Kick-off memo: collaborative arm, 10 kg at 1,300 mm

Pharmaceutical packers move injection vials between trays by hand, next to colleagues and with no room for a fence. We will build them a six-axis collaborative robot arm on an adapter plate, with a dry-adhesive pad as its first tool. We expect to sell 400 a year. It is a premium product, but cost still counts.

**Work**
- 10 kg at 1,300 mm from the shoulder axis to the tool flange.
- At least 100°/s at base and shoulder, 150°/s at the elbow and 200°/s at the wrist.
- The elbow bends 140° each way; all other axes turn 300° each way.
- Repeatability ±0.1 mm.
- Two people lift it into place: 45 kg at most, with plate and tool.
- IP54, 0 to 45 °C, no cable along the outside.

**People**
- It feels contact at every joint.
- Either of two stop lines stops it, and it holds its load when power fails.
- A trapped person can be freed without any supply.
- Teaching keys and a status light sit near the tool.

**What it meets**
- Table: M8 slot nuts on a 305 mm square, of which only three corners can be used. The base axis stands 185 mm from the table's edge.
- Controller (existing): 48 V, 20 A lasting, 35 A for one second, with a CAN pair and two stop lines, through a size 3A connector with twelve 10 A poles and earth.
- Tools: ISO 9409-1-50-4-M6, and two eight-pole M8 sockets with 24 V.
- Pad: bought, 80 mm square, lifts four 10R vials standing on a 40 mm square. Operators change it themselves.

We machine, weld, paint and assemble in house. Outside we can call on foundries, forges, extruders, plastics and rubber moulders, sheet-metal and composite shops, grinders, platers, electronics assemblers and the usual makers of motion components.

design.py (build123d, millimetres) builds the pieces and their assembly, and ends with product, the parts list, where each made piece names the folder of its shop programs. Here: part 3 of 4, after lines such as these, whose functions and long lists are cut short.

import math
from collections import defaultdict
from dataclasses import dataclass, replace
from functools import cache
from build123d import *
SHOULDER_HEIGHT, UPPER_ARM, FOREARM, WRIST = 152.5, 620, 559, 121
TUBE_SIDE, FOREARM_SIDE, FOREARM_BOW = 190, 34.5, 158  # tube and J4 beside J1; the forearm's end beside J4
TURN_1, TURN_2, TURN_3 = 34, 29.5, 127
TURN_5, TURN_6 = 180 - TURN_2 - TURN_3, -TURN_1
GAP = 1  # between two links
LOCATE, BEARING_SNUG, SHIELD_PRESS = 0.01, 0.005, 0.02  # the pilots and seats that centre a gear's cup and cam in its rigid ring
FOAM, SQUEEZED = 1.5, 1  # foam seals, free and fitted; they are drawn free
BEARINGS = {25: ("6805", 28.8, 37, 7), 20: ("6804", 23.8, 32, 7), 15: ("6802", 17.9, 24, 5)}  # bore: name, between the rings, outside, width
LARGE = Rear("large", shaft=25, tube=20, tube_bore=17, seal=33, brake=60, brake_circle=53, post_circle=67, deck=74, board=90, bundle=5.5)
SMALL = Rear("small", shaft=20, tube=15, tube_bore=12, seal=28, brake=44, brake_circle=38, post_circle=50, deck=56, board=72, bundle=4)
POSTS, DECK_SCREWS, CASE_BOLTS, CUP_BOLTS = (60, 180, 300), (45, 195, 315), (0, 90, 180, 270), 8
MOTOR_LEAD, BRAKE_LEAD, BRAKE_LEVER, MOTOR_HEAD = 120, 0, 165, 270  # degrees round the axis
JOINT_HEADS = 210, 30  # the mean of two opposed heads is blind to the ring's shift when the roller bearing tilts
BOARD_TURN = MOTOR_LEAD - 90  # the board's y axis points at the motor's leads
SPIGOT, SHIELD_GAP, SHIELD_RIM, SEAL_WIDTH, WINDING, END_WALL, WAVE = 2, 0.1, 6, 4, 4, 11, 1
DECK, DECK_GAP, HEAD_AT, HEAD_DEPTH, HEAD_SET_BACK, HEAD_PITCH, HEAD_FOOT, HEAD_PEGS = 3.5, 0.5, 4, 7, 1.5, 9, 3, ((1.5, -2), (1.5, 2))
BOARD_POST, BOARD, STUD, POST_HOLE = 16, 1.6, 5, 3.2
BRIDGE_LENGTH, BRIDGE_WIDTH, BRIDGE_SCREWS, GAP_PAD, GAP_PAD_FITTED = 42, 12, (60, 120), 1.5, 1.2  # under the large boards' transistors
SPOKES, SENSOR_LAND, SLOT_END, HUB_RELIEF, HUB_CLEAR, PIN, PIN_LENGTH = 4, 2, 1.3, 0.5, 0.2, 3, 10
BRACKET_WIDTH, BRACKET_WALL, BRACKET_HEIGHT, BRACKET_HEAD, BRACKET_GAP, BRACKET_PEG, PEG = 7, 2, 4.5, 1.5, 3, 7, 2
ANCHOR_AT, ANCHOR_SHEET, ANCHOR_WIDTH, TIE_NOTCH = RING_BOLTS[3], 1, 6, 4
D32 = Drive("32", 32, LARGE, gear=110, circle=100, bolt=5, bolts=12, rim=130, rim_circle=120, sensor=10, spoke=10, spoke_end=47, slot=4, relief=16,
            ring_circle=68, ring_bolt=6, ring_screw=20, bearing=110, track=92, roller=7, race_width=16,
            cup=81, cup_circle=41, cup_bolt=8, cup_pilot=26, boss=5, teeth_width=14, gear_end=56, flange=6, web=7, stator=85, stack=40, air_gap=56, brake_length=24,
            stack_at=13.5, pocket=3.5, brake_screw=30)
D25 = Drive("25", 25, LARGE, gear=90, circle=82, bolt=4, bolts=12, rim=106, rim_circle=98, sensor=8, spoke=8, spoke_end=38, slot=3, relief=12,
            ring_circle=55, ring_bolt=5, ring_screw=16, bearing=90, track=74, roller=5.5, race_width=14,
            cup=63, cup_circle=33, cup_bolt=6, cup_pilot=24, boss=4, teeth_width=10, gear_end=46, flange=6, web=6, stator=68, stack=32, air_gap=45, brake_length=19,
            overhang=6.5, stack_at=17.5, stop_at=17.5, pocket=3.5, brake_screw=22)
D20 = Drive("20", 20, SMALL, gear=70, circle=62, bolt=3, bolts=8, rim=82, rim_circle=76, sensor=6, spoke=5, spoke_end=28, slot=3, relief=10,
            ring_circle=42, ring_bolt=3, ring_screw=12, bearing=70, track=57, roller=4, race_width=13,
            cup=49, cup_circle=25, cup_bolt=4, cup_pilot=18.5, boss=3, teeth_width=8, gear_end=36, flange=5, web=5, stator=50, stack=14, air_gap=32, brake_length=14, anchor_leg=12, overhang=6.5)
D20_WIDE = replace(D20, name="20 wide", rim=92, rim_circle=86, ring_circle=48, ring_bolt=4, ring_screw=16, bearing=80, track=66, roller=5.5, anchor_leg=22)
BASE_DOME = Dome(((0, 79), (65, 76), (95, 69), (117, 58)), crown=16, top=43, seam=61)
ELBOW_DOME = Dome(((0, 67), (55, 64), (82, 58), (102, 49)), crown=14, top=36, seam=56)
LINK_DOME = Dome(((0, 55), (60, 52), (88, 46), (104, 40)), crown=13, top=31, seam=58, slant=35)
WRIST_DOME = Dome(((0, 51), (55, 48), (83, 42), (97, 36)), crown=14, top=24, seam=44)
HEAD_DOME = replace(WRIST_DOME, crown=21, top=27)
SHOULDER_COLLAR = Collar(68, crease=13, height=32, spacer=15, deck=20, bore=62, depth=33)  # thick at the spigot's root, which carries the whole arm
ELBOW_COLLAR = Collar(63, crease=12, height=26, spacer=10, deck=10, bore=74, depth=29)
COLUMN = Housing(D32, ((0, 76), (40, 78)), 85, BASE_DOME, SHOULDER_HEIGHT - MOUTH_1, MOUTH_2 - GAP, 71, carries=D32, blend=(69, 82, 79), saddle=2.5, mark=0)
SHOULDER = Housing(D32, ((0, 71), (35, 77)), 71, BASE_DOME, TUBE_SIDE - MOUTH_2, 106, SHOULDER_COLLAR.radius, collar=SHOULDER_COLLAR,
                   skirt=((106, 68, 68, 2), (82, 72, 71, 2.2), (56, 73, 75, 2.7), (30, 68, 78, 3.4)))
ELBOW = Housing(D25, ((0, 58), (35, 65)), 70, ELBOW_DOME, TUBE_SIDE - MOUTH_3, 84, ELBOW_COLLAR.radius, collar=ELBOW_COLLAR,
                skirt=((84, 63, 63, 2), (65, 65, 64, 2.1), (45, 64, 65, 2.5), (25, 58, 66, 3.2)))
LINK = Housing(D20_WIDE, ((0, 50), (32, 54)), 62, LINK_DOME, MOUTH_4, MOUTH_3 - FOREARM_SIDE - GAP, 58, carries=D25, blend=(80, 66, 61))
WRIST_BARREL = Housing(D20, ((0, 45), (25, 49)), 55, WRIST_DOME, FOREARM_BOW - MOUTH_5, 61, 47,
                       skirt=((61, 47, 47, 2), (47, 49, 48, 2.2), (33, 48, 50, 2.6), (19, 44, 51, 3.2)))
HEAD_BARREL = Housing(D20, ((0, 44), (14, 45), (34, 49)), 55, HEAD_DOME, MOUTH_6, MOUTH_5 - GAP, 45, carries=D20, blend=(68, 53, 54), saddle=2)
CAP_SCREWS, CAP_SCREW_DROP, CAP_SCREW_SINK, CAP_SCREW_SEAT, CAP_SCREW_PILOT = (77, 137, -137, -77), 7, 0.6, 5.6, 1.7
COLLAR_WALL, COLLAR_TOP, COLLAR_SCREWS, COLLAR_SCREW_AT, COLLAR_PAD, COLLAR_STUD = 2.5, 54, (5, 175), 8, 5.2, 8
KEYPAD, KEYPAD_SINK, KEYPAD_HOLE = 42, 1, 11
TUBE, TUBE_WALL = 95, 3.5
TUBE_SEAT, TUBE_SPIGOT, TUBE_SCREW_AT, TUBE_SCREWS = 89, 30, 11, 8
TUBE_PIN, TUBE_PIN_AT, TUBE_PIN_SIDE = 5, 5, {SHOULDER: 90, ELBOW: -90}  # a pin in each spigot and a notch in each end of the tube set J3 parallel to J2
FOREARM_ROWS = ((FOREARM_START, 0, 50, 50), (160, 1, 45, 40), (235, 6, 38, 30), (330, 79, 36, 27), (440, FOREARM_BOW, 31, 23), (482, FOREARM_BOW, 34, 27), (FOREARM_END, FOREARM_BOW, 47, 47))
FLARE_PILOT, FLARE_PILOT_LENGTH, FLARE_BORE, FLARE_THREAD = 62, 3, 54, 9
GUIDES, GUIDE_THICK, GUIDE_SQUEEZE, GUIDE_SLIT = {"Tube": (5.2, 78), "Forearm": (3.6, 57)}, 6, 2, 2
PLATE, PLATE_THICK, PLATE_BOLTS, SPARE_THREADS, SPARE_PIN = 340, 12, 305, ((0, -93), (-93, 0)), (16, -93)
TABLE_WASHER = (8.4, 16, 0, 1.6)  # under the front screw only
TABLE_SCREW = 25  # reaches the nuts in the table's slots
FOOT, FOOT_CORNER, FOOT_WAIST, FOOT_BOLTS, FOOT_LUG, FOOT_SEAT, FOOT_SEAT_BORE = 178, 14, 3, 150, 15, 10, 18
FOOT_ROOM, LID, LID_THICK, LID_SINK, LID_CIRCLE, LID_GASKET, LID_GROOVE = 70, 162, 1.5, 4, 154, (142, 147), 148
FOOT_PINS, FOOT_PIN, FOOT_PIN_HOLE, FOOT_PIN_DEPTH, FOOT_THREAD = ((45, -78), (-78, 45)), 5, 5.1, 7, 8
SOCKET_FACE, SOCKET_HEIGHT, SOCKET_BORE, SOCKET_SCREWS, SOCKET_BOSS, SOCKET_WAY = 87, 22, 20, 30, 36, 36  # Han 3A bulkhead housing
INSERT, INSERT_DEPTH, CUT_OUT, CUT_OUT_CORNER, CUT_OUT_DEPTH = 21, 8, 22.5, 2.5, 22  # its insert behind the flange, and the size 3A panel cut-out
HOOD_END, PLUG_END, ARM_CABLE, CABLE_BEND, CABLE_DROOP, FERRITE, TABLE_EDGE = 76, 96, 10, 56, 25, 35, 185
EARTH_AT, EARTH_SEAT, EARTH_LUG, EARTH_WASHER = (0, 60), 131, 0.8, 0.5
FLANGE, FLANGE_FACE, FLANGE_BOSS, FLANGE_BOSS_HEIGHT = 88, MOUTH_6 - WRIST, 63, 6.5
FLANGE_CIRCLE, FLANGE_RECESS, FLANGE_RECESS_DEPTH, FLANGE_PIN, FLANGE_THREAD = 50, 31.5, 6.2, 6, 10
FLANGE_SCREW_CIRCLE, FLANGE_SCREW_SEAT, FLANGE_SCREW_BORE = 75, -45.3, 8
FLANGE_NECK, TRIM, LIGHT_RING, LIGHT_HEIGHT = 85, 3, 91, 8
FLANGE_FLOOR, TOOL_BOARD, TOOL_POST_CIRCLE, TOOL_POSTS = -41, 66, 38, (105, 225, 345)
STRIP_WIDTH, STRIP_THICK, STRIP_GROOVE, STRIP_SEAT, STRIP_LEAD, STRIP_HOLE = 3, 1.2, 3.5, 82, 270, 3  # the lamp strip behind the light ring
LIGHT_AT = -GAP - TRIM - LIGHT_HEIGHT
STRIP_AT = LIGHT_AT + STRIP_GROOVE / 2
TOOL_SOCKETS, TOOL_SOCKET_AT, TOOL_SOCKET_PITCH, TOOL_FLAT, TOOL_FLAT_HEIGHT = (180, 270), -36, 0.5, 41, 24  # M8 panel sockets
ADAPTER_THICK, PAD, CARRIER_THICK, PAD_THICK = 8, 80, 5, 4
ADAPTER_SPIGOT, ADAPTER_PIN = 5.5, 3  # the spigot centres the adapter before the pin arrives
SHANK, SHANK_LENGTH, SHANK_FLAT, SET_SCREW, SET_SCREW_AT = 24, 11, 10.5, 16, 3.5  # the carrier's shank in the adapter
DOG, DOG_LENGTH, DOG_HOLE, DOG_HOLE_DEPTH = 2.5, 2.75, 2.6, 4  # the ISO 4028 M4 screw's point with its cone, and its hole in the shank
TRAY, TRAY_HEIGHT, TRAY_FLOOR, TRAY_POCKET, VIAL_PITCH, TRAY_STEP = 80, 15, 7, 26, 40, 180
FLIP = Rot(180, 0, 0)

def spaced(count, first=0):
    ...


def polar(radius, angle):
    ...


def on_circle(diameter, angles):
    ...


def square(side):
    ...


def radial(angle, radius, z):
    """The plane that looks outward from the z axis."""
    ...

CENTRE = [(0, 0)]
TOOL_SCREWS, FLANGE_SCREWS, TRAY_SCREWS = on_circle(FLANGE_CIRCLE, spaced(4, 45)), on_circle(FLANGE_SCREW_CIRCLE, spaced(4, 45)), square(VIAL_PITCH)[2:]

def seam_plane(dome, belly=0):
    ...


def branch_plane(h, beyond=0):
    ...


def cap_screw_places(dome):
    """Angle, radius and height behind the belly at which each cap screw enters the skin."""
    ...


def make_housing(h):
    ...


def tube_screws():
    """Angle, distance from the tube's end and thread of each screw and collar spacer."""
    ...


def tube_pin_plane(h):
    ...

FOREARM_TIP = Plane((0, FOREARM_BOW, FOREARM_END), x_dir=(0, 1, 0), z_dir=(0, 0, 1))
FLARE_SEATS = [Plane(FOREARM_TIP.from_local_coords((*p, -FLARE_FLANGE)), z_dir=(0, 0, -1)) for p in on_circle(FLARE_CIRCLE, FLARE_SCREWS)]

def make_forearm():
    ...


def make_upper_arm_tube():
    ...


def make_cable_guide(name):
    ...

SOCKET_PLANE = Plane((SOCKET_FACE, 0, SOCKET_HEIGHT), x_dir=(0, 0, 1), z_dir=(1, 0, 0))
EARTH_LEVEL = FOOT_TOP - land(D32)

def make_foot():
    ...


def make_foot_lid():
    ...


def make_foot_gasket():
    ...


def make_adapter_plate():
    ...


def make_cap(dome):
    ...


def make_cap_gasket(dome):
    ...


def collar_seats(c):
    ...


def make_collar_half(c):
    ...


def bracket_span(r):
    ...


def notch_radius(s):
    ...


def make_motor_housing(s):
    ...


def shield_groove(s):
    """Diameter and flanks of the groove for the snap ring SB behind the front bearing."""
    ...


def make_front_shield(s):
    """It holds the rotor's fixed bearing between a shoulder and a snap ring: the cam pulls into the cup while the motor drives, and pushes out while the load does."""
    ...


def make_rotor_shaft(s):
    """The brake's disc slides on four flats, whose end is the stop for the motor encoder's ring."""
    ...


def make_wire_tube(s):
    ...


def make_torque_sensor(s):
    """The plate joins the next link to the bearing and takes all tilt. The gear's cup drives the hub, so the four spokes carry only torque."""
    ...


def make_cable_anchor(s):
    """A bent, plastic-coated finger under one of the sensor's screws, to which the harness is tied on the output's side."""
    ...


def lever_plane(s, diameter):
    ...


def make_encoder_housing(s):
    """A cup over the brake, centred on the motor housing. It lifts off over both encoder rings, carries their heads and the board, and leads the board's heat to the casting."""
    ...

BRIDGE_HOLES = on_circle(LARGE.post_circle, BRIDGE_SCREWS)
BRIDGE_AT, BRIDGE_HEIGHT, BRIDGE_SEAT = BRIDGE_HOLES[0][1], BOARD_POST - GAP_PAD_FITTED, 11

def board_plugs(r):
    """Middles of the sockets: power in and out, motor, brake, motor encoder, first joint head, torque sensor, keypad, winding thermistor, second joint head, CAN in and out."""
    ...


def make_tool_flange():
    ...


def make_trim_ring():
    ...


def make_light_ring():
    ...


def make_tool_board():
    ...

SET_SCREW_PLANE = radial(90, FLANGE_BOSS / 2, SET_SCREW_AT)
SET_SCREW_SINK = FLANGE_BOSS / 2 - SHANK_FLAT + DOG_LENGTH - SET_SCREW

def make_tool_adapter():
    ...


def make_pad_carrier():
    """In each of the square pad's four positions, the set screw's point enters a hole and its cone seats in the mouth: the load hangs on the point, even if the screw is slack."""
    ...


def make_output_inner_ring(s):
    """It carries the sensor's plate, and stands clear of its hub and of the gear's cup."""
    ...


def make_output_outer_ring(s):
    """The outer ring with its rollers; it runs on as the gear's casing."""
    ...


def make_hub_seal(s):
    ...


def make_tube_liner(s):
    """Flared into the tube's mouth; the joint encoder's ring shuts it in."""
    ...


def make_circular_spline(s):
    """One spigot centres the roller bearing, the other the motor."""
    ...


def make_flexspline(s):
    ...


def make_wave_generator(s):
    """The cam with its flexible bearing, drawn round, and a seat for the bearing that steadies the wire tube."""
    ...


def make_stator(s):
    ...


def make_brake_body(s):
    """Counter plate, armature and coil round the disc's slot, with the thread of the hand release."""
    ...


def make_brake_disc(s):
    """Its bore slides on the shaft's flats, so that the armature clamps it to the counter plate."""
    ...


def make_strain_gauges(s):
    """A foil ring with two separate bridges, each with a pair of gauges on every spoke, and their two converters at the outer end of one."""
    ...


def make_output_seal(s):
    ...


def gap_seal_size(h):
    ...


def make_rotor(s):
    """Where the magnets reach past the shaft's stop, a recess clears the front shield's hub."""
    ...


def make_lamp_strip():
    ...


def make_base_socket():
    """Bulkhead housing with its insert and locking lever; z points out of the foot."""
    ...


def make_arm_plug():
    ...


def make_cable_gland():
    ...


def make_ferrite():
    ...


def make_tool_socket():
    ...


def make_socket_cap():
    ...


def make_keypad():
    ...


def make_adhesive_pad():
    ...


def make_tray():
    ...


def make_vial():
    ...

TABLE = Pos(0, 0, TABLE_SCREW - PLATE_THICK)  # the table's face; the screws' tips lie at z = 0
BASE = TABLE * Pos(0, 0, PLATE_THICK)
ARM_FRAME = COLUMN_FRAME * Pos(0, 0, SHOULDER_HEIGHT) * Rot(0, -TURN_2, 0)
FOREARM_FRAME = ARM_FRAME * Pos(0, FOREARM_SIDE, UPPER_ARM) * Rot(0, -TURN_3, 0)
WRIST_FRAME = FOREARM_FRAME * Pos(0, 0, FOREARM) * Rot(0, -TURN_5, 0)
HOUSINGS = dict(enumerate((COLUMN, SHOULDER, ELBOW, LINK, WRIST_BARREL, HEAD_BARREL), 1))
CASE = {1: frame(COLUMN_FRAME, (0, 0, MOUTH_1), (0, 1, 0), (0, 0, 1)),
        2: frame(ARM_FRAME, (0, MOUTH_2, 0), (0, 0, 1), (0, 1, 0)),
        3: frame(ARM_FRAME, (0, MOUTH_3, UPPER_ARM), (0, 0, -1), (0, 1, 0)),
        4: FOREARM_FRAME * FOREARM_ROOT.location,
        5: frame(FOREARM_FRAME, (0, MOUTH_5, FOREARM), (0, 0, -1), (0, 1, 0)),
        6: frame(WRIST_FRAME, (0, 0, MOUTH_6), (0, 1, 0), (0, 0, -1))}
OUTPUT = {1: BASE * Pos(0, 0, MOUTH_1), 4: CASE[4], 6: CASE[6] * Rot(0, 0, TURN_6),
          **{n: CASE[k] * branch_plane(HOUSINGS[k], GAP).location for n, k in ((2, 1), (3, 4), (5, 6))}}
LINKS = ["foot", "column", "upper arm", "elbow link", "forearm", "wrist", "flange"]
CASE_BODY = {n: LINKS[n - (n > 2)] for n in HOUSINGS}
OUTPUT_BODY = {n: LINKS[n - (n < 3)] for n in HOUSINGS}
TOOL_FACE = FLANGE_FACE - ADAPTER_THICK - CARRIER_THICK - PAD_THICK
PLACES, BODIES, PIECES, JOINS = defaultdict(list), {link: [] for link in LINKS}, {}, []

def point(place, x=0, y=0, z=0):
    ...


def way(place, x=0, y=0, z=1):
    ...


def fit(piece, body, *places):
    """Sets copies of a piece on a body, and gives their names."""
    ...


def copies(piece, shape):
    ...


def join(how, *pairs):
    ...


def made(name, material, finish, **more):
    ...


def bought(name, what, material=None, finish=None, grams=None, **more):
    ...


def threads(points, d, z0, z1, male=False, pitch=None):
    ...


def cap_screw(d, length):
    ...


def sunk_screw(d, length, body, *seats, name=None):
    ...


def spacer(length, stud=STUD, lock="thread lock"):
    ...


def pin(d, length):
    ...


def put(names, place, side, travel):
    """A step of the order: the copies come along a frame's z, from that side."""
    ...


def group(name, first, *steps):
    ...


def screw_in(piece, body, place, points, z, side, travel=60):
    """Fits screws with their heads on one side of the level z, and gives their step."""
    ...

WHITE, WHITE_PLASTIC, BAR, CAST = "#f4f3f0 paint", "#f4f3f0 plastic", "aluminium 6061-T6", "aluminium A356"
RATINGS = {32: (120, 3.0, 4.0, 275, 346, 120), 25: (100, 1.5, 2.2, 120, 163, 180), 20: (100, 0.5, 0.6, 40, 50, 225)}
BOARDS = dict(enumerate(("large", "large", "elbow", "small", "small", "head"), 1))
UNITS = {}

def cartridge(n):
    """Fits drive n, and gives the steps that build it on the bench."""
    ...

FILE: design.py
def sensor_to_link(n):
    """Steps that pin and screw drive n to the link on its output side."""
    s, out, body = HOUSINGS[n].drive, OUTPUT[n], OUTPUT_BODY[n]
    index = fit(pin(PIN, PIN_LENGTH), body, out * Pos(s.rim_circle / 2, 0, s.seat - PIN_LENGTH / 2))
    join("press", (index, CARRIERS[n]))
    if n == 6:
        screws = screw_in(cap_screw(4, 45), body, out, FLANGE_SCREWS, FLANGE_SCREW_SEAT, -1)
    else:
        screws = screw_in(cap_screw(s.bolt, s.sensor + 2 * s.bolt), body, out, on_circle(s.rim_circle, s.rim_angles), -GAP, 1, 190)
    return [put(index, out, 1, 30), put([f"@drive {n}"], out, 1, 60), screws]


def gap_seal(n):
    bore, outside = gap_seal_size(HOUSINGS[n])
    seal = fit(bought(f"Gap seal {outside}", f"self-adhesive closed-cell foam gap seal with PTFE wear face {bore}x{outside}x{FOAM}", "foam", "dark grey rubber", 1), CASE_BODY[n], CASE[n])
    join("glue", (seal, BARRELS[n]))
    return put(seal, CASE[n], -1, 20)


def drive_to_barrel(n):
    """Steps that screw drive n to its barrel's web through the open cap, and add its brake's lever and its board."""
    s, case, body = HOUSINGS[n].drive, CASE[n], CASE_BODY[n]
    r, grip, top = s.rear, s.web + s.flange + s.teeth_width, s.board_at + BOARD
    board = fit(made(f"Drive board {BOARDS[n]}", "FR4", "green plastic"), body, case * Pos(0, 0, s.board_at) * Rot(0, 0, BOARD_TURN))
    bracket = fit(made(f"Cable bracket {r.name}", "PA6", "black plastic"), body, case * Pos(0, 0, top) * Rot(0, 0, POSTS[2]))
    UNITS[n].update(board=board[0], bracket=bracket[0])
    lever = bought("Brake release lever", "screw-in hand release lever for the brake, M3, with thread lock", "stainless steel 303", "red paint", 3, threads=threads(CENTRE, 3, 0, -STUD, True))
    cooling = []
    if r is LARGE:
        deck = case * Pos(0, 0, s.deck_at) * Rot(0, 0, BOARD_TURN)
        bridge = fit(made("Heat bridge", BAR, "aluminium"), body, deck)
        pad = fit(bought("Thermal pad", f"self-adhesive thermal gap pad {BRIDGE_LENGTH}x{BRIDGE_WIDTH}x{GAP_PAD}, insulating", "silicone", "#7f93b5 rubber", 2), body, deck)
        join("glue", (pad, bridge))
        cooling = [put(bridge, case, 1, 60), screw_in(cap_screw(3, BRIDGE_SEAT + STUD), body, deck, BRIDGE_HOLES, BRIDGE_SEAT, 1), put(pad, case, 1, 60)]
    return [screw_in(cap_screw(s.bolt, 5 * round((grip + 8) / 5)), body, case, on_circle(s.circle, s.web_angles), s.web_back, 1, 160),
            screw_in(lever, body, case * lever_plane(s, r.brake).location, CENTRE, 0, 1, 25), *cooling, put(board, case, 1, 60), put(bracket, case, 1, 60),
            screw_in(cap_screw(3, 8), body, case, on_circle(r.post_circle, POSTS[:2]), top, 1),
            screw_in(cap_screw(3, 8), body, case, on_circle(r.post_circle, POSTS[2:]), top + BRACKET_WALL, 1)]


def close_cap(n, name, gasket):
    h, body = HOUSINGS[n], CASE_BODY[n]
    place = CASE[n] * Pos(0, 0, h.belly)
    seal = fit(made(f"{gasket} cap gasket", "foam", "#dcdcda rubber"), body, place * seam_plane(h.dome).location)
    cap = fit(made(f"{name} cap", "PC-ABS", WHITE_PLASTIC), body, place)
    screw = bought("Cap screw", "countersunk thread-forming screw for plastics 2.2x8, with a sealing coat under its head", "stainless steel 304", "steel", 0.2,
                   threads=[{"male": True, "d": 2.2, "pitch": -0.8, "from": [0, 0, -1.1], "to": [0, 0, -8]}])
    join("glue", (seal, BARRELS[n]))
    steps = [put(seal, place, 1, 120)]
    if h is HEAD_BARREL:
        keypad = fit(bought("Keypad", "self-adhesive five-key teaching keypad with lead", "silicone", "#e6e6e4 plastic", 4), body, KEYPAD_PLACE)
        join("glue", (keypad, cap))
        steps, cap = steps + [group("cap with keypad", cap, put(keypad, place, 1, 20))], ["@cap with keypad"]
    return [*steps, put(cap, place, 1, 130),
            *[screw_in(screw, body, place * radial(*at).location, CENTRE, -CAP_SCREW_SINK, 1, 15) for at in cap_screw_places(h.dome)]]


def tube_end(n):
    return CASE[n] * branch_plane(HOUSINGS[n]).location


def spigot_guide(n):
    return tube_end(n) * Pos(0, 0, TUBE_SPIGOT - GUIDE_THICK)


def spigot_steps(n):
    place = CASE[n] * tube_pin_plane(HOUSINGS[n]).location
    index = fit(pin(TUBE_PIN, PIN_LENGTH), "upper arm", place * Pos(0, 0, -PIN_LENGTH))
    guide = fit(made("Tube cable guide", "foam", "dark grey rubber"), "upper arm", spigot_guide(n))
    join("press", (index + guide, BARRELS[n]))
    return put(index, place, 1, 35), put(guide, tube_end(n), 1, 20)


def screw_tube(n):
    return [screw_in(cap_screw(5, 10) if thread == 5 else spacer(HOUSINGS[n].collar.spacer, COLLAR_STUD, "nylon patch"), "upper arm", tube_end(n) * radial(angle, TUBE / 2, at).location, CENTRE, 0, 1, 14)
            for angle, at, thread in tube_screws()]


def close_collar(n, name):
    steps = []
    for turn in (0, 180):
        place = tube_end(n) * Rot(0, 0, turn)
        steps.append({"put": fit(made(f"{name} collar half", "PC-ABS", WHITE_PLASTIC), "upper arm", place), "path": [way(place, z=13), way(place, y=80, z=0)]})
        for seat in (place * plane.location for plane in collar_seats(HOUSINGS[n].collar)):
            steps.append(put(sunk_screw(3, 10, "upper arm", seat, name="Collar screw with nylon patch"), seat, 1, 14))
    return steps


BARRELS = {n: fit(made(f"{name} housing", CAST, WHITE), CASE_BODY[n], CASE[n]) for n, name in enumerate(("Column", "Shoulder", "Elbow", "Elbow link", "Wrist", "Head"), 1)}
CARRIERS = {1: fit(made("Foot", CAST, "#c9cacb paint"), "foot", BASE), 2: BARRELS[1], 3: BARRELS[4], 4: fit(made("Forearm", CAST, WHITE), "forearm", FOREARM_FRAME),
            5: BARRELS[6], 6: fit(made("Tool flange", BAR, "anodised aluminium"), "flange", OUTPUT[6])}
CONNECTOR = "heavy-duty connector set size 3A, 12 poles and earth, 10 A: bulkhead socket with gasket and locking lever, hood with M20 entry"
SOCKET, EARTH = BASE * SOCKET_PLANE.location, BASE * Pos(*EARTH_AT, EARTH_LEVEL)
FERRITE_PLACE = SOCKET * Pos(-CABLE_BEND, 0, PLUG_END) * Rot(0, -CABLE_DROOP, 0) * Pos(CABLE_BEND, 0)
TOOL_BOARD_PLACE = OUTPUT[6] * Pos(0, 0, FLANGE_FLOOR + BOARD_POST + BOARD) * FLIP


def foot_steps():
    socket = fit(bought("Base socket", CONNECTOR, "zinc", "#b4b7ba paint", 70), "foot", SOCKET)
    washer = fit(bought("Earth washer", "serrated lock washer DIN 6798 A 4.3", "stainless spring steel 301", "stainless steel", 0.1), "foot", EARTH)
    gasket = fit(made("Foot gasket", "foam", "#dcdcda rubber"), "foot", BASE * Pos(0, 0, LID_SINK))
    join("glue", (gasket, CARRIERS[1]))
    return [group("foot", CARRIERS[1], *sensor_to_link(1), put(washer, BASE, -1, 40), screw_in(bought("Earth screw", "ISO4762 M4x8"), "foot", EARTH, CENTRE, -EARTH_LUG - EARTH_WASHER, -1),
                  put(socket, SOCKET, 1, 40), screw_in(cap_screw(3, 8), "foot", SOCKET, on_circle(SOCKET_SCREWS, (0, 180)), 3, 1, 10), put(gasket, BASE, -1, 20),
                  put(fit(made("Foot lid", "aluminium 5052-H32", "aluminium"), "foot", BASE * Pos(0, 0, LID_SINK - LID_THICK)), BASE, -1, 20),
                  screw_in(bought("Button screw M3x8 with thread lock", "ISO7380 M3x8"), "foot", BASE, on_circle(LID_CIRCLE, spaced(4, 45)), LID_SINK - LID_THICK, -1, 20))]


def plate_steps():
    plate = fit(made("Adapter plate", BAR, "aluminium"), "foot", TABLE)
    pins = fit(pin(FOOT_PIN, 16), "foot", *[BASE * Pos(*p, -10) for p in FOOT_PINS])
    join("press", (pins, plate))
    *rear, front = square(PLATE_BOLTS)[:3]
    washer = fit(bought("Table washer", "ISO7089 M8"), "foot", BASE * Pos(*front))
    foot_screw, table_screw = bought("Foot screw with thread lock", "ISO4762 M8x20"), bought("Table screw", f"ISO4762 M8x{TABLE_SCREW}")
    for bright in (foot_screw, table_screw):
        PIECES[bright]["finish"] = "zinc steel"
    return [{"put": plate}, put(pins, BASE, 1, 30), put(["@foot"], BASE, 1, 40), screw_in(foot_screw, "foot", BASE, square(FOOT_BOLTS), FOOT_SEAT, 1, 80),
            screw_in(table_screw, "foot", BASE, rear, 0, 1, 80), put(washer, BASE, 1, 30), screw_in(table_screw, "foot", BASE, [front], TABLE_WASHER[-1], 1, 80)]


def flange_steps():
    out, flange, posts = OUTPUT[6], CARRIERS[6], on_circle(TOOL_POST_CIRCLE, TOOL_POSTS)
    light = fit(made("Light ring", "PC", "white plastic"), "flange", out * Pos(0, 0, LIGHT_AT))
    trim = fit(made("Trim ring", BAR, "aluminium"), "flange", out * Pos(0, 0, -GAP - TRIM))
    strip = fit(bought("Lamp strip", f"self-adhesive addressable RGB COB LED strip, {STRIP_WIDTH} mm wide, 5 V 1 W, with lead", "silicone", "white plastic", 2), "flange", out)
    join("glue", (strip + light + trim, flange))  # the rings with clear silicone, which seals the strip in
    socket = bought("Tool socket", "M8 panel socket, 8 poles, 1.5 A, with O-ring and leads", "brass C360", "nickel", 6, threads=threads(CENTRE, 8, 0, -8, True, TOOL_SOCKET_PITCH))
    return [{"put": strip, "in_place": "wound"}, *[screw_in(socket, "flange", out * radial(a, TOOL_FLAT, TOOL_SOCKET_AT).location, CENTRE, 0, 1, 20) for a in TOOL_SOCKETS],
            screw_in(spacer(BOARD_POST), "flange", out, posts, FLANGE_FLOOR, 1), put(fit(made("Tool board", "FR4", "green plastic"), "flange", TOOL_BOARD_PLACE), out, 1, 40),
            screw_in(cap_screw(3, 8), "flange", out, posts, FLANGE_FLOOR + BOARD_POST + BOARD, 1), put(light, out, 1, 20), put(trim, out, 1, 20)]


def tool_steps():
    out, under = OUTPUT[6], OUTPUT[6] * Pos(0, 0, FLANGE_FACE - ADAPTER_THICK)
    index = fit(pin(FLANGE_PIN, PIN_LENGTH), "flange", out * Pos(FLANGE_CIRCLE / 2, 0, FLANGE_FACE + ADAPTER_PIN - PIN_LENGTH))
    adapter, carrier = (fit(made(name, BAR, "black anodised aluminium"), "flange", under) for name in ("Tool adapter", "Pad carrier"))
    pad = fit(bought("Adhesive pad", f"dry-adhesive gripping pad {PAD}x{PAD}, microstructured film on foam", "foam", "#2b2d30 rubber", 12), "flange", out * Pos(0, 0, TOOL_FACE))
    blank_place = out * radial(TOOL_SOCKETS[0], TOOL_FLAT, TOOL_SOCKET_AT).location
    blank = fit(bought("Socket cap", "push-in protective cap for an M8 socket", "TPE", "black plastic", 1), "flange", blank_place)
    hood = fit(bought("Arm plug", CONNECTOR, "zinc", "#a3a7ab paint", 70, threads=threads(CENTRE, 20, HOOD_END, HOOD_END - 8)), "foot", SOCKET)
    gland = fit(bought("Cable gland", "cable gland M20x1.5", "brass C360", "nickel", 25, threads=threads(CENTRE, 20, 0, -6, True)), "foot", SOCKET * Pos(0, 0, HOOD_END))
    ferrite = fit(bought("Ferrite", f"snap-on ferrite sleeve for a {ARM_CABLE} mm cable", "PA6", "light grey plastic", 25), "foot", FERRITE_PLACE)
    set_screw = bought("Set screw with nylon patch", f"set screw with dog point M4x{SET_SCREW}, class 45H, with nylon patch", "alloy steel 42CrMo4", "blackened steel", 1.2,
                       threads=threads(CENTRE, 4, 0, DOG_LENGTH - SET_SCREW, True))
    join("press", (index, adapter), (blank, ["Tool socket-1"]))
    join("glue", (pad, carrier))
    return [group("adapter", adapter, put(index, out, 1, 15)), put(["@adapter"], out, -1, 15), put(sunk_screw(6, 16, "flange", *[under * Pos(*p) * FLIP for p in TOOL_SCREWS]), out, -1, 25),
            group("pad", carrier, put(pad, out, -1, 10)), put(["@pad"], out, -1, 15),
            screw_in(set_screw, "flange", under * SET_SCREW_PLANE.location, CENTRE, -SET_SCREW_SINK, 1, 25),
            put(blank, blank_place, 1, 15), put(hood, SOCKET, 1, 40), put(gland, SOCKET, 1, 10), put(ferrite, FERRITE_PLACE, 1, 40)]


def flare_steps():
    return [{"put": sunk_screw(4, 12, "forearm", FOREARM_FRAME * seat.location), "path": [way(FOREARM_FRAME, z=-35), way(FOREARM_FRAME, x=math.copysign(120, seat.origin.X), z=0)]}
            for seat in FLARE_SEATS]


def tray_steps():
    under_pad = TABLE * Pos(*[round(v) for v in point(OUTPUT[6])[:2]], 0)
    places = [under_pad, under_pad * Pos(-TRAY_STEP, 0, 0)]
    trays = fit(bought("Vial tray", "tray for four 10R vials", "PETG", "#26272b plastic", 50, prop=True), "foot", *places)
    screws = [sunk_screw(4, 16, "foot", *[place * Pos(*p, TRAY_FLOOR) for p in TRAY_SCREWS], name="Tray screw") for place in places]
    vials = fit(bought("Vial", "injection vial 10R", "glass", "clear", 10, prop=True), "foot", *[under_pad * Pos(*p, TRAY_FLOOR) for p in square(VIAL_PITCH)])
    join("rests", (vials, trays))
    return [group("full tray", trays[:1], put(screws[0], BASE, 1, 30), put(vials, BASE, 1, 20)), {"put": ["@full tray"], "from": [0, -1, 0], "travel": 150},
            put(trays[1:], BASE, 1, 20), put(screws[1], BASE, 1, 30)]


def build_order():
    """Fits every copy, and gives the order of assembly."""
    order = [step for n in HOUSINGS for step in cartridge(n)] + foot_steps() + plate_steps()
    for n in (1, 2):
        order += [*(sensor_to_link(n) if n > 1 else []), group(f"barrel {n}", BARRELS[n], gap_seal(n)), put([f"@barrel {n}"], CASE[n], 1, 190), *drive_to_barrel(n)]
    tube = fit(made("Upper arm tube", BAR, "anodised aluminium"), "upper arm", tube_end(2))
    join("glue", (BARRELS[2] + BARRELS[3], tube))  # retaining compound takes up the spigots' play
    pins, guides = zip(*map(spigot_steps, (2, 3)))
    order += [pins[0], guides[0], put(tube, ARM_FRAME, 1, 50), *screw_tube(2), group("elbow", BARRELS[3], pins[1], guides[1]), put(["@elbow"], ARM_FRAME, 1, 50), *screw_tube(3)]
    guide = fit(made("Forearm cable guide", "foam", "dark grey rubber"), "forearm", FLARE_GUIDE)
    join("press", (guide, CARRIERS[4]))  # the foam is squeezed in
    for n in (3, 4, 5, 6):
        if n == 5:
            order += [put(guide, FOREARM_FRAME, 1, 20), put(BARRELS[5], FOREARM_FRAME, 1, 20), *flare_steps()]
        order += [group(f"link {n}", CARRIERS[n], *(flange_steps() if n == 6 else []), *sensor_to_link(n)), gap_seal(n),
                  put([f"@link {n}"], CASE[n], -1, HOUSINGS[n].drive.board_at + 5), *drive_to_barrel(n)]
    for n, name in enumerate(("Base", "Base", "Elbow", "Elbow link", "Wrist", "Head"), 1):
        order += close_cap(n, name, "Wrist" if n == 6 else name)
    return order + [*close_collar(2, "Shoulder"), *close_collar(3, "Elbow"), *tool_steps(), *tray_steps()]


FLARE_GUIDE = FOREARM_FRAME * FOREARM_TIP.offset(FLARE_PILOT_LENGTH - GUIDE_THICK).location
KEYPAD_PLACE = CASE[6] * Pos(0, 0, HEAD_BARREL.belly + HEAD_DOME.rows[-1][0] + HEAD_DOME.crown - KEYPAD_SINK)


def axes():
    """Joints, rotors, gear couples and drives."""
    # No axis has a stop: the controller keeps the ranges, and keeps the links off each other and off the plate
    joints, couples, drives = [], [], []
    for n, (turned, limit) in enumerate(((TURN_1, 360), (TURN_2, 360), (TURN_3, 160), (0, 360), (TURN_5, 360), (-TURN_6, 360)), 1):
        ratio, _, _, rated, peak, speed = RATINGS[HOUSINGS[n].drive.size]
        line = {"type": "hinge", "at": point(CASE[n]), "axis": way(CASE[n], z=1 if n == 1 else -1)}
        joints += [{"name": f"J{n}", "on": LINKS[n - 1], "moves": LINKS[n], **line, "range": [-limit - turned, limit - turned]},
                   {"name": f"J{n} rotor", "on": CASE_BODY[n], "moves": f"J{n} rotor", **line}]
        couples.append({"follows": f"J{n} rotor", "drive": f"J{n}", "ratio": ratio if n < 3 else -ratio, "between": [UNITS[n]["cam"], UNITS[n]["cup"]], "unit": True})
        drives.append({"joint": f"J{n}", "by": [UNITS[n]["stator"], UNITS[n]["magnets"]], "rated": rated, "peak": peak, "speed": speed, "brake": True})
    return {"joints": joints, "couples": couples, "drives": drives}


def tolerances():
    """The pilots and seats that centre each gear: (diameter, z) of the face that a piece seats on, then of its rounds, which are turned in one chucking."""
    pieces, at = {}, lambda d, z, *_: [*[round(v, 3) for v in polar(d / 2, 45)], z]
    for s in (D32, D25, D20, D20_WIDE):
        for name, face, *rounds in ((f"Motor housing {s.size}", (s.shield + 3, s.gear_end), (s.shield, s.shield_front, "JS6")),
                                    (f"Front shield {s.size}", (s.shield - 2, s.shield_front + SHIELD_RIM), (s.shield + SHIELD_PRESS, s.shield_front + 3, "js6"),
                                     (BEARINGS[s.rear.shaft][2] + BEARING_SNUG, s.front_bearing + 3, "JS6")),
                                    (f"Torque sensor {s.name}", (s.ring_circle, SENSOR_LAND - GAP), (s.pilot - LOCATE, 0, "js6"), (s.cup_pilot - LOCATE, s.race_width + 1, "js7"))):
            pieces[name] = {"general": "ISO 2768-mK", "datums": [at(*face), at(*rounds[0])], "features": [{"at": at(*seat), "size": seat[2], "ra": 0.8} for seat in rounds]}
        # The shoulder and the groove's flank set the rotor's end play
        floor, _, flank = shield_groove(s)
        pieces[f"Front shield {s.size}"]["features"] += [{"at": at(*stop), "place": 0.05} for stop in ((s.rear.seal + 2, s.front_bearing), (floor - 0.5, flank))]
    return pieces


def pad_moved(dx, dz, **more):
    """Joint angles that carry the level pad so far along the table and up."""
    x, y, z = WRIST_FRAME.position - ARM_FRAME.position + Vector(dx, 0, dz)
    reach = math.sqrt(x * x + y * y - FOREARM_SIDE ** 2)
    swing = math.degrees(math.atan2(-y, -x) + math.atan2(FOREARM_SIDE, reach))
    elbow = math.acos((reach ** 2 + z * z - UPPER_ARM ** 2 - FOREARM ** 2) / (2 * UPPER_ARM * FOREARM))
    lean = math.degrees(math.atan2(reach, z) - math.atan2(FOREARM * math.sin(elbow), UPPER_ARM + FOREARM * math.cos(elbow)))
    j1, j2, j3 = swing - TURN_1, lean - TURN_2, math.degrees(elbow) - TURN_3
    return {name: round(v, 2) for name, v in {"J1": j1, "J2": j2, "J3": j3, "J4": 0, "J5": -j2 - j3, "J6": j1, **more}.items()}


# ================================================================ wiring
# 48 V, 20 A lasting and 35 A for a second, comes from the controller through the foot's socket and passes from board to board: on four pairs
# up to the elbow, on two beyond it, and on one to the tool board. The controller has this rail's 20 A fuse and its brake chopper, and keeps the
# drives' sum within these currents. The elbow's board and the head's have a fuse, as the bus gets thinner behind them.
# The two channels of the stop button open STO_A and STO_B, two 48 V lines with 1 A fuses in the controller, which no motor can feed. Either one
# takes the supply from all gate drivers and the current from all brakes, without software. The rail stays on the chopper while the arm stops.
# To free a person, the controller's backdrive button feeds STO_A alone, and the brakes can open while the gates stay dead. With no supply
# or a dead board, each brake is opened by its lever under the cap.
# Each drive board makes 12 V for its gates, 5 V (0.2 A) for its sensors and 3.3 V for each of its two processors. Its bridge feeds the motor (J3),
# STO_A the brake (J4). The controller chip reads motor encoder (J5), first joint head (J6), first torque bridge (J7, RS-485), winding thermistor (J9)
# and, in the head, the keypad (J8); the monitor chip reads the second joint head (J10) and the second bridge. Each can stop the joint, and reports on CAN.
# The tool board makes 24 V, 3 A, for the two tool sockets, and 5 V for the lamp strip. The earth wire ends in the foot.
# Fine-stranded wires and unjacketed twisted pairs (15 mm lay) lie loose in the lined wire tubes: no jacketed cable bears a turn each way in that length.
# The bus is made and tested complete: one after another, its plugs pass the wire tubes and the boards' bores.
MOTOR_WIRES = {32: ("AWG16", 15), 25: ("AWG18", 9.5), 20: ("AWG22", 4)}
# Toward each board in turn: pairs, their size, and the lasting current of all together
BUS_WIRES = ((4, "AWG20", 20), (4, "AWG20", 20), (4, "AWG20", 16), (2, "AWG22", 7), (2, "AWG22", 7), (2, "AWG22", 6), (1, "AWG22", 1.8))
FUSES, BRAKE_AMPS = {3: 8, 6: 2.5}, 0.125  # board: amps
SIGNAL_COLOURS = ("white", "green", "yellow", "blue", "grey")
CAN, TOOL_BUS, ROTOR_NETS = ["CANH", "CANL"], ["+48V", "GND", "CANH", "CANL"], ["+5V", "GND", "ROTOR_CS", "ENC1_SCK", "ENC1_MISO"]
HEAD_NETS = [["+5V", "GND", *[f"ENC{k}_{line}" for line in ("CS", "SCK", "MISO", "MOSI")]] for k in (1, 2)]
TORQUE_NETS = [net for k in (1, 2) for net in ("+5V", "GND", f"TORQUE{k}_A", f"TORQUE{k}_B")]
BUS_COLOURS = {"+48V": "red", "GND": "black", "CANH": "yellow", "CANL": "green", "STO_A": "orange", "STO_B": "violet"}
TOOL_PINS = (("IN", 1, "white"), ("OUT", 1, "brown"), ("OUT", 2, "green"), ("OUT", 3, "yellow"), ("+24V", 0, "grey"), ("IN", 3, "pink"), ("IN", 2, "blue"), ("GND", 0, "red"))
# Free lengths of the runs, joint by joint
LENGTHS = {"motor": (57, 57, 55, 52, 52, 52), "phases": (48, 48, 45, 38, 38, 38), "thermistor": (55, 55, 55, 48, 48, 48), "brake": (102, 102, 102, 90, 90, 90),
           "motor encoder": (58, 58, 58, 52, 52, 52), "joint head 1": (60, 60, 60, 50, 50, 50), "joint head 2": (60, 60, 60, 50, 50, 50),
           "tube": (235, 235, 192, 168, 160, 160), "gauges": (80, 80, 70, 58, 46, 46), "post": (55, 55, 60, 55, 55, 55), "post CAN": (36, 36, 36, 34, 34, 34), "torque": (52, 52, 52, 47, 47, 47),
           "edge": (70, 70, 80, 70, 70, 70), "edge CAN": (68, 68, 78, 68, 68, 68), "link": (140, 115, (175, 380, 150), 80, (450, 100), 100, 90),
           "earth": 137, "tool": 70, "lamp": 45, "keypad": 100, "arm cable": 155}
TIE_HEIGHT, INSERT_PITCH = BRACKET_WALL + BRACKET_HEIGHT / 2, 3.2


def bus_nets(k):
    """The nets on the pins of the power plug toward board k, from pin 1 on. The seventh is the tool board, whose plug takes the CAN pair too."""
    pairs = BUS_WIRES[k - 1][0]
    return [*CAN, "+48V", "GND"] if k == 7 else ["GND"] * pairs + ["STO_B"] + ["+48V"] * pairs + ["STO_A"]


def bus_amps(k, net):
    pairs, _, amps = BUS_WIRES[k - 1]
    return {"+48V": amps / pairs, "GND": amps / pairs, "STO_A": (7 - k) * BRAKE_AMPS}.get(net, 0.05)


def tool_nets(k):
    return [f"{net}{line + 3 * k}" if line else f"{net}_TOOL{k + 1}" if net == "+24V" else net for net, line, _ in TOOL_PINS]


def board_top(n):
    return CASE[n] * Pos(0, 0, HOUSINGS[n].drive.board_at + BOARD) * Rot(0, 0, BOARD_TURN)


def plug(n, ref, **more):
    return {"board": UNITS[n]["board"], "ref": ref, "after": UNITS[n]["bracket"], **more}


def lead(on, place, at, out, pitch):
    return {"on": on, "by": "lead", "at": point(place, *at), "out": way(place, *out), "row": way(place, 0, 1, 0), "pitch": pitch}


def socket_contacts(places):
    return {"on": "Base socket-1", "by": "ferrule", "at": point(SOCKET, *(sum(v) / len(places) for v in zip(*places)), -INSERT_DEPTH), "out": way(SOCKET, z=-1),
            "pins": {str(k): point(SOCKET, *at, -INSERT_DEPTH) for k, at in enumerate(places, 1)}}


def sensor_wires(nets):
    return [[net, f"unit.{k}", f"board.{k}", f"AWG30 PTFE flex {colour}", 0.04 if k < 3 else 0.01] for k, (net, colour) in enumerate(zip(nets, ("red", "black", *SIGNAL_COLOURS)), 1)]


def twisted_pair(gauge, start, end, cores):
    return [[net, f"{start}.{a}", f"{end}.{b}", f"{gauge} PTFE flex twisted pair {colour}", 0.05] for net, a, b, colour in cores]


def round_the_edge(n, ref, height):
    r = HOUSINGS[n].drive.rear
    x, y, _ = Vector(board_plugs(r)[ref]).normalized() * (r.board / 2 + 2.5)
    return point(board_top(n), x, y, -1), point(board_top(n), 0.95 * x, 0.95 * y, height)


def motor_lead(n):
    """Three phases and the winding's thermistor, which part at the board's edge."""
    s, (edge, over) = HOUSINGS[n].drive, round_the_edge(n, "J3", 22)
    (gauge, amps), (x, y) = MOTOR_WIRES[s.size], board_plugs(s.rear)["J9"]
    stator = lead(UNITS[n]["stator"], CASE[n] * Rot(0, 0, MOTOR_LEAD), (notch_radius(s) - 0.5, 0, s.stack_back + WINDING), (0.5, 0, 1), 1.5)
    return {"name": f"J{n} motor lead", "after": UNITS[n]["board"], "ends": {"unit": stator, "board": plug(n, "J3", fitted_in_place=True), "thermistor": plug(n, "J9")},
            "holds": {"fork": {"at": edge, "along": way(CASE[n])}},
            "runs": [["unit", LENGTHS["motor"][n - 1], "fork", LENGTHS["phases"][n - 1], over, "board"], ["fork", LENGTHS["thermistor"][n - 1], point(board_top(n), x / 2, y + 6, 14), "thermistor"]],
            "wires": [*[[net, f"unit.{k + 1}", f"board.{k}", f"{gauge} PTFE {colour}", amps] for k, (net, colour) in enumerate(zip("UVW", ("red", "white", "black")), 1)],
                      ["WINDING", "unit.1", "thermistor.1", "AWG30 PTFE yellow", 0.01], ["GND", "unit.5", "thermistor.2", "AWG30 PTFE yellow", 0.01]]}


def joint_leads(n):
    """Brake and encoders: each lead goes round the board's edge to its socket."""
    s, unit, toward = HOUSINGS[n].drive, UNITS[n], lambda angle: CASE[n] * Rot(0, 0, angle)
    r, head = s.rear, (s.rear.ring / 2 + HEAD_AT + HEAD_DEPTH / 2, 0, s.deck_at + 2.5)
    leads = {"brake": ("J4", 10, lead(unit["brake"], toward(BRAKE_LEAD), (r.brake / 2, 0, s.brake_end - 4), (1, 0, 0), 1.2),
                       [[net, f"unit.{k}", f"board.{k}", "AWG26 PTFE blue", BRAKE_AMPS] for k, net in enumerate(("STO_A", "BRAKE"), 1)]),
             **{name: (ref, 9, lead(on, toward(angle), head, (1, 0, 0), 0.8), sensor_wires(nets)) for name, ref, on, angle, nets in
                zip(("motor encoder", "joint head 1", "joint head 2"), ("J5", "J6", "J10"), unit["heads"], (MOTOR_HEAD, *JOINT_HEADS), (ROTOR_NETS, *HEAD_NETS))}}
    return [{"name": f"J{n} {name} lead", "after": unit["board"], "ends": {"unit": end, "board": plug(n, ref)}, "wires": wires,
             "runs": [["unit", LENGTHS[name][n - 1], *round_the_edge(n, ref, height), "board"]]} for name, (ref, height, end, wires) in leads.items()]


def edge_tie(n):
    r = HOUSINGS[n].drive.rear
    return {"tie": UNITS[n]["bracket"], "at": point(board_top(n), 0, -bracket_span(r)[1] - r.bundle / 2, TIE_HEIGHT), "along": way(CASE[n]), "after": UNITS[n]["bracket"]}


def down_the_barrel(n):
    """From the tie at the board's edge along the motor toward the branch."""
    h, s = HOUSINGS[n], HOUSINGS[n].drive
    return [point(CASE[n], *polar(s.rear.board / 2 + 4, POSTS[2] + 8), s.board_at - 15), point(CASE[n], *polar(s.motor / 2 + 8, 340), h.branch_at + 16)]


def way_between(k):
    """Where the fitter leads the bus from board k - 1 toward board k, between their ties."""
    lengths = LENGTHS["link"][k - 1]
    if k == 3:
        return [lengths[0], *down_the_barrel(2), "guide 1", lengths[1], "guide 2", lengths[2], *down_the_barrel(3)[::-1]]
    if k == 5:
        return [lengths[0], *[point(FOREARM_FRAME, 0, bow, z) for z, bow, _, _ in FOREARM_ROWS[1:5]], "guide 1", lengths[1], *down_the_barrel(5)[::-1]]
    return [lengths, *(down_the_barrel(1) if k == 2 else down_the_barrel(k)[::-1])]


def guide_holds(k):
    name, places = {3: ("Tube", [spigot_guide(2), spigot_guide(3)]), 5: ("Forearm", [FLARE_GUIDE])}.get(k, ("", []))
    return {f"guide {n}": {"by": f"{name} cable guide-{n}", "at": point(place, z=GUIDE_THICK / 2), "along": way(place)} for n, place in enumerate(places, 1)}

def bus_harness(k):
    """Power, CAN and the stop lines to board k. Where it passes a wire tube, it takes that joint's torque sensor lead along."""
    insert = [(x * INSERT_PITCH, y * INSERT_PITCH) for x in (-1, 0, 1) for y in (-1.5, -0.5, 0.5, 1.5)]
    ends = {"start": plug(k - 1, "J2", keyed="white housing") if k > 1 else socket_contacts(insert), "end": plug(k, "J1", keyed="black housing") if k < 7 else {"board": "Tool board-1", "ref": "J1"}}
    pins = {"start": bus_nets(k) + CAN * (k == 1), "end": bus_nets(k) if k < 7 else TOOL_BUS}
    for end, n, ref, label in [("start CAN", k - 1, "J12", "white")] * (1 < k < 7) + [("end CAN", k, "J11", "black")] * (k < 7):
        ends[end], pins[end] = plug(n, ref, keyed=f"{label} label"), CAN
    pin = lambda end, net: pins[end].index(net) + 1
    wires = [["+48V_FUSED>+48V" if net == "+48V" and k - 1 in FUSES else net, f"start.{number}", f"end.{number if k < 7 else pin('end', net)}",
              f"{BUS_WIRES[k - 1][1] if net in ('+48V', 'GND') else 'AWG26'} PTFE flex {BUS_COLOURS[net]}", bus_amps(k, net)] for number, net in enumerate(bus_nets(k), 1) if net not in CAN]
    first, last = (f"{end} CAN" if f"{end} CAN" in ends else end for end in ("start", "end"))
    wires += twisted_pair("AWG26", first, last, [(net, pin(first, net), pin(last, net), BUS_COLOURS[net]) for net in CAN])
    holds, runs = guide_holds(k), []
    if k != 3:
        n = k - (k > 3)
        s, out, top = HOUSINGS[n].drive, OUTPUT[n], board_top(n)
        plugs, near, aside = board_plugs(s.rear), "end" if k < 3 else "start", BRACKET_GAP - (LARGE if k < 3 else SMALL).bundle / 2
        ends.update(gauges=lead(UNITS[n]["gauges"], out, (s.spoke_end - 0.5, 0, s.seat - 3.5), (-1, 0, 0), 0.8), torque=plug(n, "J7"))
        holds.update(post={"tie": UNITS[n]["bracket"], "at": point(top, 0, -aside, TIE_HEIGHT), "along": way(top), "after": UNITS[n]["bracket"]},
                     anchor={"tie": UNITS[n]["anchor"], "at": point(out, *polar(aside, ANCHOR_AT), s.seat - s.anchor_tie), "along": way(out)})
        runs += [["anchor", LENGTHS["tube"][n - 1], point(out, z=s.gear_end), "post"],
                 ["gauges", LENGTHS["gauges"][n - 1], point(out, 9, 0, s.seat - s.anchor_tie + 2), point(out, 4, 0, s.seat - s.anchor_tie - 7), "anchor"]]
        runs += [["post", LENGTHS[length][n - 1], point(top, *[v / 2 for v in plugs[ends[end]["ref"]]], height), end]
                 for end, length, height in ((near, "post", 30), (f"{near} CAN", "post CAN", 20), ("torque", "torque", 20)) if end in ends]
        for start, colours in ((1, ("white", "green")), (5, ("yellow", "blue"))):
            wires += [[TORQUE_NETS[j - 1], f"gauges.{j}", f"torque.{j}", f"AWG30 PTFE flex {colour}", 0.04] for j, colour in enumerate(("red", "black"), start)]
            wires += twisted_pair("AWG30", "gauges", "torque", [(TORQUE_NETS[j - 1], j, j, colour) for j, colour in enumerate(colours, start + 2)])
    for n, side in [(k - 1, "start")] * (k in (2, 3)) + [(k, "end")] * (2 < k < 7):
        r, holds[f"{side} edge"] = HOUSINGS[n].drive.rear, edge_tie(n)
        for end, length, height in ((side, "edge", 28), (f"{side} CAN", "edge CAN", 20)):
            x, y = board_plugs(r)[ends[end]["ref"]]
            runs.append([end, LENGTHS[length][n - 1], point(board_top(n), x / 2, y - 8, height), point(board_top(n), 2, 4 - r.board / 2, 19), f"{side} edge"])
    runs = [{"via": run, "cover": "twisted"} if "CAN" in run[0] + run[-1] else run for run in runs]
    if k == 1:
        runs.append(["start", LENGTHS["link"][0], point(BASE, 54, -6, 19), point(BASE, 35, -42, 14), point(BASE, 4, -22, 10), point(BASE, 0, 0, 20), "anchor"])
    elif k == 7:
        # A flat loop over the tool board, long enough to plug in before the flange meets the sensor
        runs.append(["anchor", LENGTHS["link"][6], *[point(TOOL_BOARD_PLACE, *p, -7) for p in ((7, -13), (-3, -25), (-17, -20))], "end"])
    else:
        runs.append({"via": ["start edge" if k < 4 else "anchor", *way_between(k), "anchor" if k == 2 else "end edge"], "cover": "braid"})
    return {"name": f"Bus {k}", "after": holds["anchor" if k != 3 else "start edge"]["tie"], "ends": ends, "holds": holds, "runs": runs, "wires": wires}


def earth_wire():
    return {"name": "Earth wire", "after": "Earth screw-1",
            "ends": {"socket": socket_contacts([(2 * INSERT_PITCH, 0)]),
                     "foot": {"on": "Earth screw-1", "by": "ring M4", "at": point(EARTH, z=-EARTH_WASHER), "out": way(EARTH, 0.6, -0.8, 0), "row": way(EARTH, z=-1)}},
            "runs": [["socket", LENGTHS["earth"], point(BASE, 50, 4, 24), point(BASE, 20, 12, 12), point(BASE, 26, 30, 20), "foot"]], "wires": [["PE", "socket.1", "foot.1", "AWG16 PTFE green-yellow"]]}


def tool_lead(k):
    place = OUTPUT[6] * radial(TOOL_SOCKETS[k], TOOL_FLAT, TOOL_SOCKET_AT).location
    return {"name": f"Tool socket lead {k + 1}", "after": f"Tool socket-{k + 1}",
            "ends": {"unit": lead(f"Tool socket-{k + 1}", place, (0, 0, -8), (0, 0, -1), 1), "board": {"board": "Tool board-1", "ref": f"J{k + 2}", "fitted_in_place": True, "keyed": "numbered label"}},
            "runs": [["unit", LENGTHS["tool"], point(TOOL_BOARD_PLACE, *((2, 7), (-4, -6))[k], 14), "board"]],
            "wires": [[net, f"unit.{pin}", f"board.{pin}", f"AWG{28 if line else 24} PTFE {colour}", 0.2 if line else 1.5] for pin, (net, (_, line, colour)) in enumerate(zip(tool_nets(k), TOOL_PINS), 1)]}


def lamp_lead():
    place = OUTPUT[6] * Rot(0, 0, STRIP_LEAD)
    return {"name": "Lamp lead", "after": "Tool board-1", "ends": {"unit": lead("Lamp strip-1", place, (STRIP_SEAT / 2, 0, STRIP_AT), (-1, 0, 0), 0.8), "board": {"board": "Tool board-1", "ref": "J4", "fitted_in_place": True}},
            "runs": [["unit", LENGTHS["lamp"], point(place, D20.opening / 2 - 4, 0, STRIP_AT - 1), "board"]],
            "wires": [[net, f"unit.{k}", f"board.{k}", f"AWG30 PTFE {colour}", amps] for k, (net, colour, amps) in enumerate((("+5V", "red", 0.2), ("LAMP_DATA", "green", 0.01), ("GND", "black", 0.2)), 1)]}


def keypad_lead():
    return {"name": "Keypad lead", "after": UNITS[6]["bracket"], "ends": {"unit": lead("Keypad-1", KEYPAD_PLACE, (0, 0, 0), (0, 0, -1), 0.8), "board": plug(6, "J8")},
            "runs": [["unit", LENGTHS["keypad"], point(board_top(6), -12, 10, 34), point(board_top(6), -22, -8, 26), "board"]],
            "wires": [[f"KEY{k}" if k else "GND", f"unit.{k + 1}", f"board.{k + 1}", f"AWG30 PTFE {colour}", 0.01] for k, colour in enumerate(("black", *SIGNAL_COLOURS))]}


def arm_cable():
    """It goes on over the table's edge to the controller. CAN has the twisted pair, under a screen of its own; the gland takes both screens to the hood."""
    cores = [(net, BUS_COLOURS[net] + (" 0.75 mm2" if net in ("+48V", "GND") else " 0.14 mm2"), bus_amps(1, net)) for net in bus_nets(1) + CAN] + [("PE", "green-yellow 1 mm2", 0)]
    return {"name": "Arm cable", "after": "Ferrite-1",
            "ends": {"hood": {"on": "Base socket-1", "drawn": "Cable gland-1", "by": "heavy-duty 13", "amps": 10, "at": point(SOCKET, z=PLUG_END), "out": way(SOCKET)},
                     "controller": {"by": "open", "at": point(SOCKET, -140, 0, 190), "out": way(SOCKET, 1, 0, 0)}},
            "holds": {"ferrite": {"by": "Ferrite-1", "at": point(FERRITE_PLACE, z=FERRITE / 2), "along": way(FERRITE_PLACE)}},
            "runs": [["hood", round(CABLE_BEND * math.radians(CABLE_DROOP) + FERRITE / 2, 1), "ferrite", LENGTHS["arm cable"], "controller"]],
            "cables": [{"kind": "8x0.75+1x1+2x0.14+(2x0.14) screened hybrid robot cable with a screened twisted pair", "d": ARM_CABLE, "from": "hood", "to": "controller", "cores": [[net, str(k), str(k), *core] for k, (net, *core) in enumerate(cores, 1)]}]}


def harnesses():
    return [arm_cable(), earth_wire(), *map(bus_harness, range(1, 8)), *map(motor_lead, HOUSINGS), *[leads for n in HOUSINGS for leads in joint_leads(n)],
            tool_lead(0), tool_lead(1), lamp_lead(), keypad_lead()]


if __name__ == "__main__":
    order = build_order()
    assembly = Compound(children=[
        *copies("Adapter plate", make_adapter_plate()),  # Adapter plate
        *copies("Foot", make_foot()),  # Foot
        *copies("Foot lid", make_foot_lid()),  # Foot lid
        *copies("Foot gasket", make_foot_gasket()),  # Foot gasket
        *copies("Column housing", make_housing(COLUMN)),  # Column housing
        *copies("Shoulder housing", make_housing(SHOULDER)),  # Shoulder housing
        *copies("Elbow housing", make_housing(ELBOW)),  # Elbow housing
        *copies("Elbow link housing", make_housing(LINK)),  # Elbow link housing
        *copies("Wrist housing", make_housing(WRIST_BARREL)),  # Wrist housing
        *copies("Head housing", make_housing(HEAD_BARREL)),  # Head housing
        *copies("Upper arm tube", make_upper_arm_tube()),  # Upper arm tube
        *copies("Forearm", make_forearm()),  # Forearm
        *copies("Tube cable guide", make_cable_guide("Tube")),  # Tube cable guide
        *copies("Forearm cable guide", make_cable_guide("Forearm")),  # Forearm cable guide
        *copies("Base cap", make_cap(BASE_DOME)),  # Base cap
        *copies("Elbow cap", make_cap(ELBOW_DOME)),  # Elbow cap
        *copies("Elbow link cap", make_cap(LINK_DOME)),  # Elbow link cap
        *copies("Wrist cap", make_cap(WRIST_DOME)),  # Wrist cap
        *copies("Head cap", make_cap(HEAD_DOME)),  # Head cap
        *copies("Base cap gasket", make_cap_gasket(BASE_DOME)),  # Base cap gasket
        *copies("Elbow cap gasket", make_cap_gasket(ELBOW_DOME)),  # Elbow cap gasket
        *copies("Elbow link cap gasket", make_cap_gasket(LINK_DOME)),  # Elbow link cap gasket
        *copies("Wrist cap gasket", make_cap_gasket(WRIST_DOME)),  # Wrist cap gasket
        *copies("Shoulder collar half", make_collar_half(SHOULDER_COLLAR)),  # Shoulder collar half
        *copies("Elbow collar half", make_collar_half(ELBOW_COLLAR)),  # Elbow collar half
        *copies("Tool flange", make_tool_flange()),  # Tool flange
        *copies("Trim ring", make_trim_ring()),  # Trim ring
        *copies("Light ring", make_light_ring()),  # Light ring
        *copies("Lamp strip", make_lamp_strip()),  # Lamp strip
        *copies("Tool board", make_tool_board()),  # Tool board
        *copies("Tool adapter", make_tool_adapter()),  # Tool adapter
        *copies("Pad carrier", make_pad_carrier()),  # Pad carrier
        *copies("Adhesive pad", make_adhesive_pad()),  # Adhesive pad
        *copies("Tool socket", make_tool_socket()),  # Tool socket
        *copies("Socket cap", make_socket_cap()),  # Socket cap
        *copies("Keypad", make_keypad()),  # Keypad
        *copies("Base socket", make_base_socket()),  # Base socket
        *copies("Arm plug", make_arm_plug()),  # Arm plug
        *copies("Cable gland", make_cable_gland()),  # Cable gland
        *copies("Ferrite", make_ferrite()),  # Ferrite
        *copies("Vial", make_vial()),  # Vial
        *copies("Vial tray", make_tray()),  # Vial tray
        *copies("Motor housing 32", make_motor_housing(D32)),  # Motor housing 32
        *copies("Front shield 32", make_front_shield(D32)),  # Front shield 32
        *copies("Encoder housing 32", make_encoder_housing(D32)),  # Encoder housing 32
        *copies("Rotor shaft 32", make_rotor_shaft(D32)),  # Rotor shaft 32
        *copies("Wire tube 32", make_wire_tube(D32)),  # Wire tube 32
        *copies("Tube liner 32", make_tube_liner(D32)),  # Tube liner 32
        *copies("Hub seal 32", make_hub_seal(D32)),  # Hub seal 32
        *copies("Torque sensor 32", make_torque_sensor(D32)),  # Torque sensor 32
        *copies("Cable anchor 32", make_cable_anchor(D32)),  # Cable anchor 32
        *copies("Strain gauges 32", make_strain_gauges(D32)),  # Strain gauges 32
        *copies("Circular spline 32", make_circular_spline(D32)),  # Circular spline 32
        *copies("Flexspline 32", make_flexspline(D32)),  # Flexspline 32
        *copies("Wave generator 32", make_wave_generator(D32)),  # Wave generator 32
        *copies("Stator 32", make_stator(D32)),  # Stator 32
        *copies("Rotor 32", make_rotor(D32)),  # Rotor 32
        *copies("Brake disc 32", make_brake_disc(D32)),  # Brake disc 32
        *copies("Output seal 32", make_output_seal(D32)),  # Output seal 32
        *copies("Brake 32", make_brake_body(D32)),  # Brake 32
        *copies("Output bearing outer ring 32", make_output_outer_ring(D32)),  # Output bearing outer ring 32
        *copies("Output bearing inner ring 32", make_output_inner_ring(D32)),  # Output bearing inner ring 32
        *copies("Motor housing 25", make_motor_housing(D25)),  # Motor housing 25
        *copies("Front shield 25", make_front_shield(D25)),  # Front shield 25
        *copies("Encoder housing 25", make_encoder_housing(D25)),  # Encoder housing 25
        *copies("Rotor shaft 25", make_rotor_shaft(D25)),  # Rotor shaft 25
        *copies("Wire tube 25", make_wire_tube(D25)),  # Wire tube 25
        *copies("Tube liner 25", make_tube_liner(D25)),  # Tube liner 25
        *copies("Hub seal 25", make_hub_seal(D25)),  # Hub seal 25
        *copies("Torque sensor 25", make_torque_sensor(D25)),  # Torque sensor 25
        *copies("Cable anchor 25", make_cable_anchor(D25)),  # Cable anchor 25
        *copies("Strain gauges 25", make_strain_gauges(D25)),  # Strain gauges 25
        *copies("Circular spline 25", make_circular_spline(D25)),  # Circular spline 25
        *copies("Flexspline 25", make_flexspline(D25)),  # Flexspline 25
        *copies("Wave generator 25", make_wave_generator(D25)),  # Wave generator 25
        *copies("Stator 25", make_stator(D25)),  # Stator 25
        *copies("Rotor 25", make_rotor(D25)),  # Rotor 25
        *copies("Brake disc 25", make_brake_disc(D25)),  # Brake disc 25
        *copies("Output seal 25", make_output_seal(D25)),  # Output seal 25
        *copies("Brake 25", make_brake_body(D25)),  # Brake 25
        *copies("Output bearing outer ring 25", make_output_outer_ring(D25)),  # Output bearing outer ring 25
        *copies("Output bearing inner ring 25", make_output_inner_ring(D25)),  # Output bearing inner ring 25
        *copies("Motor housing 20", make_motor_housing(D20)),  # Motor housing 20
        *copies("Front shield 20", make_front_shield(D20)),  # Front shield 20
        *copies("Encoder housing 20", make_encoder_housing(D20)),  # Encoder housing 20
        *copies("Rotor shaft 20", make_rotor_shaft(D20)),  # Rotor shaft 20
        *copies("Wire tube 20", make_wire_tube(D20)),  # Wire tube 20
        *copies("Tube liner 20", make_tube_liner(D20)),  # Tube liner 20
        *copies("Hub seal 20", make_hub_seal(D20)),  # Hub seal 20
        *copies("Torque sensor 20", make_torque_sensor(D20)),  # Torque sensor 20
        *copies("Cable anchor 20", make_cable_anchor(D20)),  # Cable anchor 20
        *copies("Strain gauges 20", make_strain_gauges(D20)),  # Strain gauges 20
        *copies("Circular spline 20", make_circular_spline(D20)),  # Circular spline 20
        *copies("Flexspline 20", make_flexspline(D20)),  # Flexspline 20
        *copies("Wave generator 20", make_wave_generator(D20)),  # Wave generator 20
        *copies("Stator 20", make_stator(D20)),  # Stator 20
        *copies("Rotor 20", make_rotor(D20)),  # Rotor 20
        *copies("Brake disc 20", make_brake_disc(D20)),  # Brake disc 20
        *copies("Output seal 20", make_output_seal(D20)),  # Output seal 20
        *copies("Brake 20", make_brake_body(D20)),  # Brake 20
        *copies("Output bearing outer ring 20", make_output_outer_ring(D20)),  # Output bearing outer ring 20
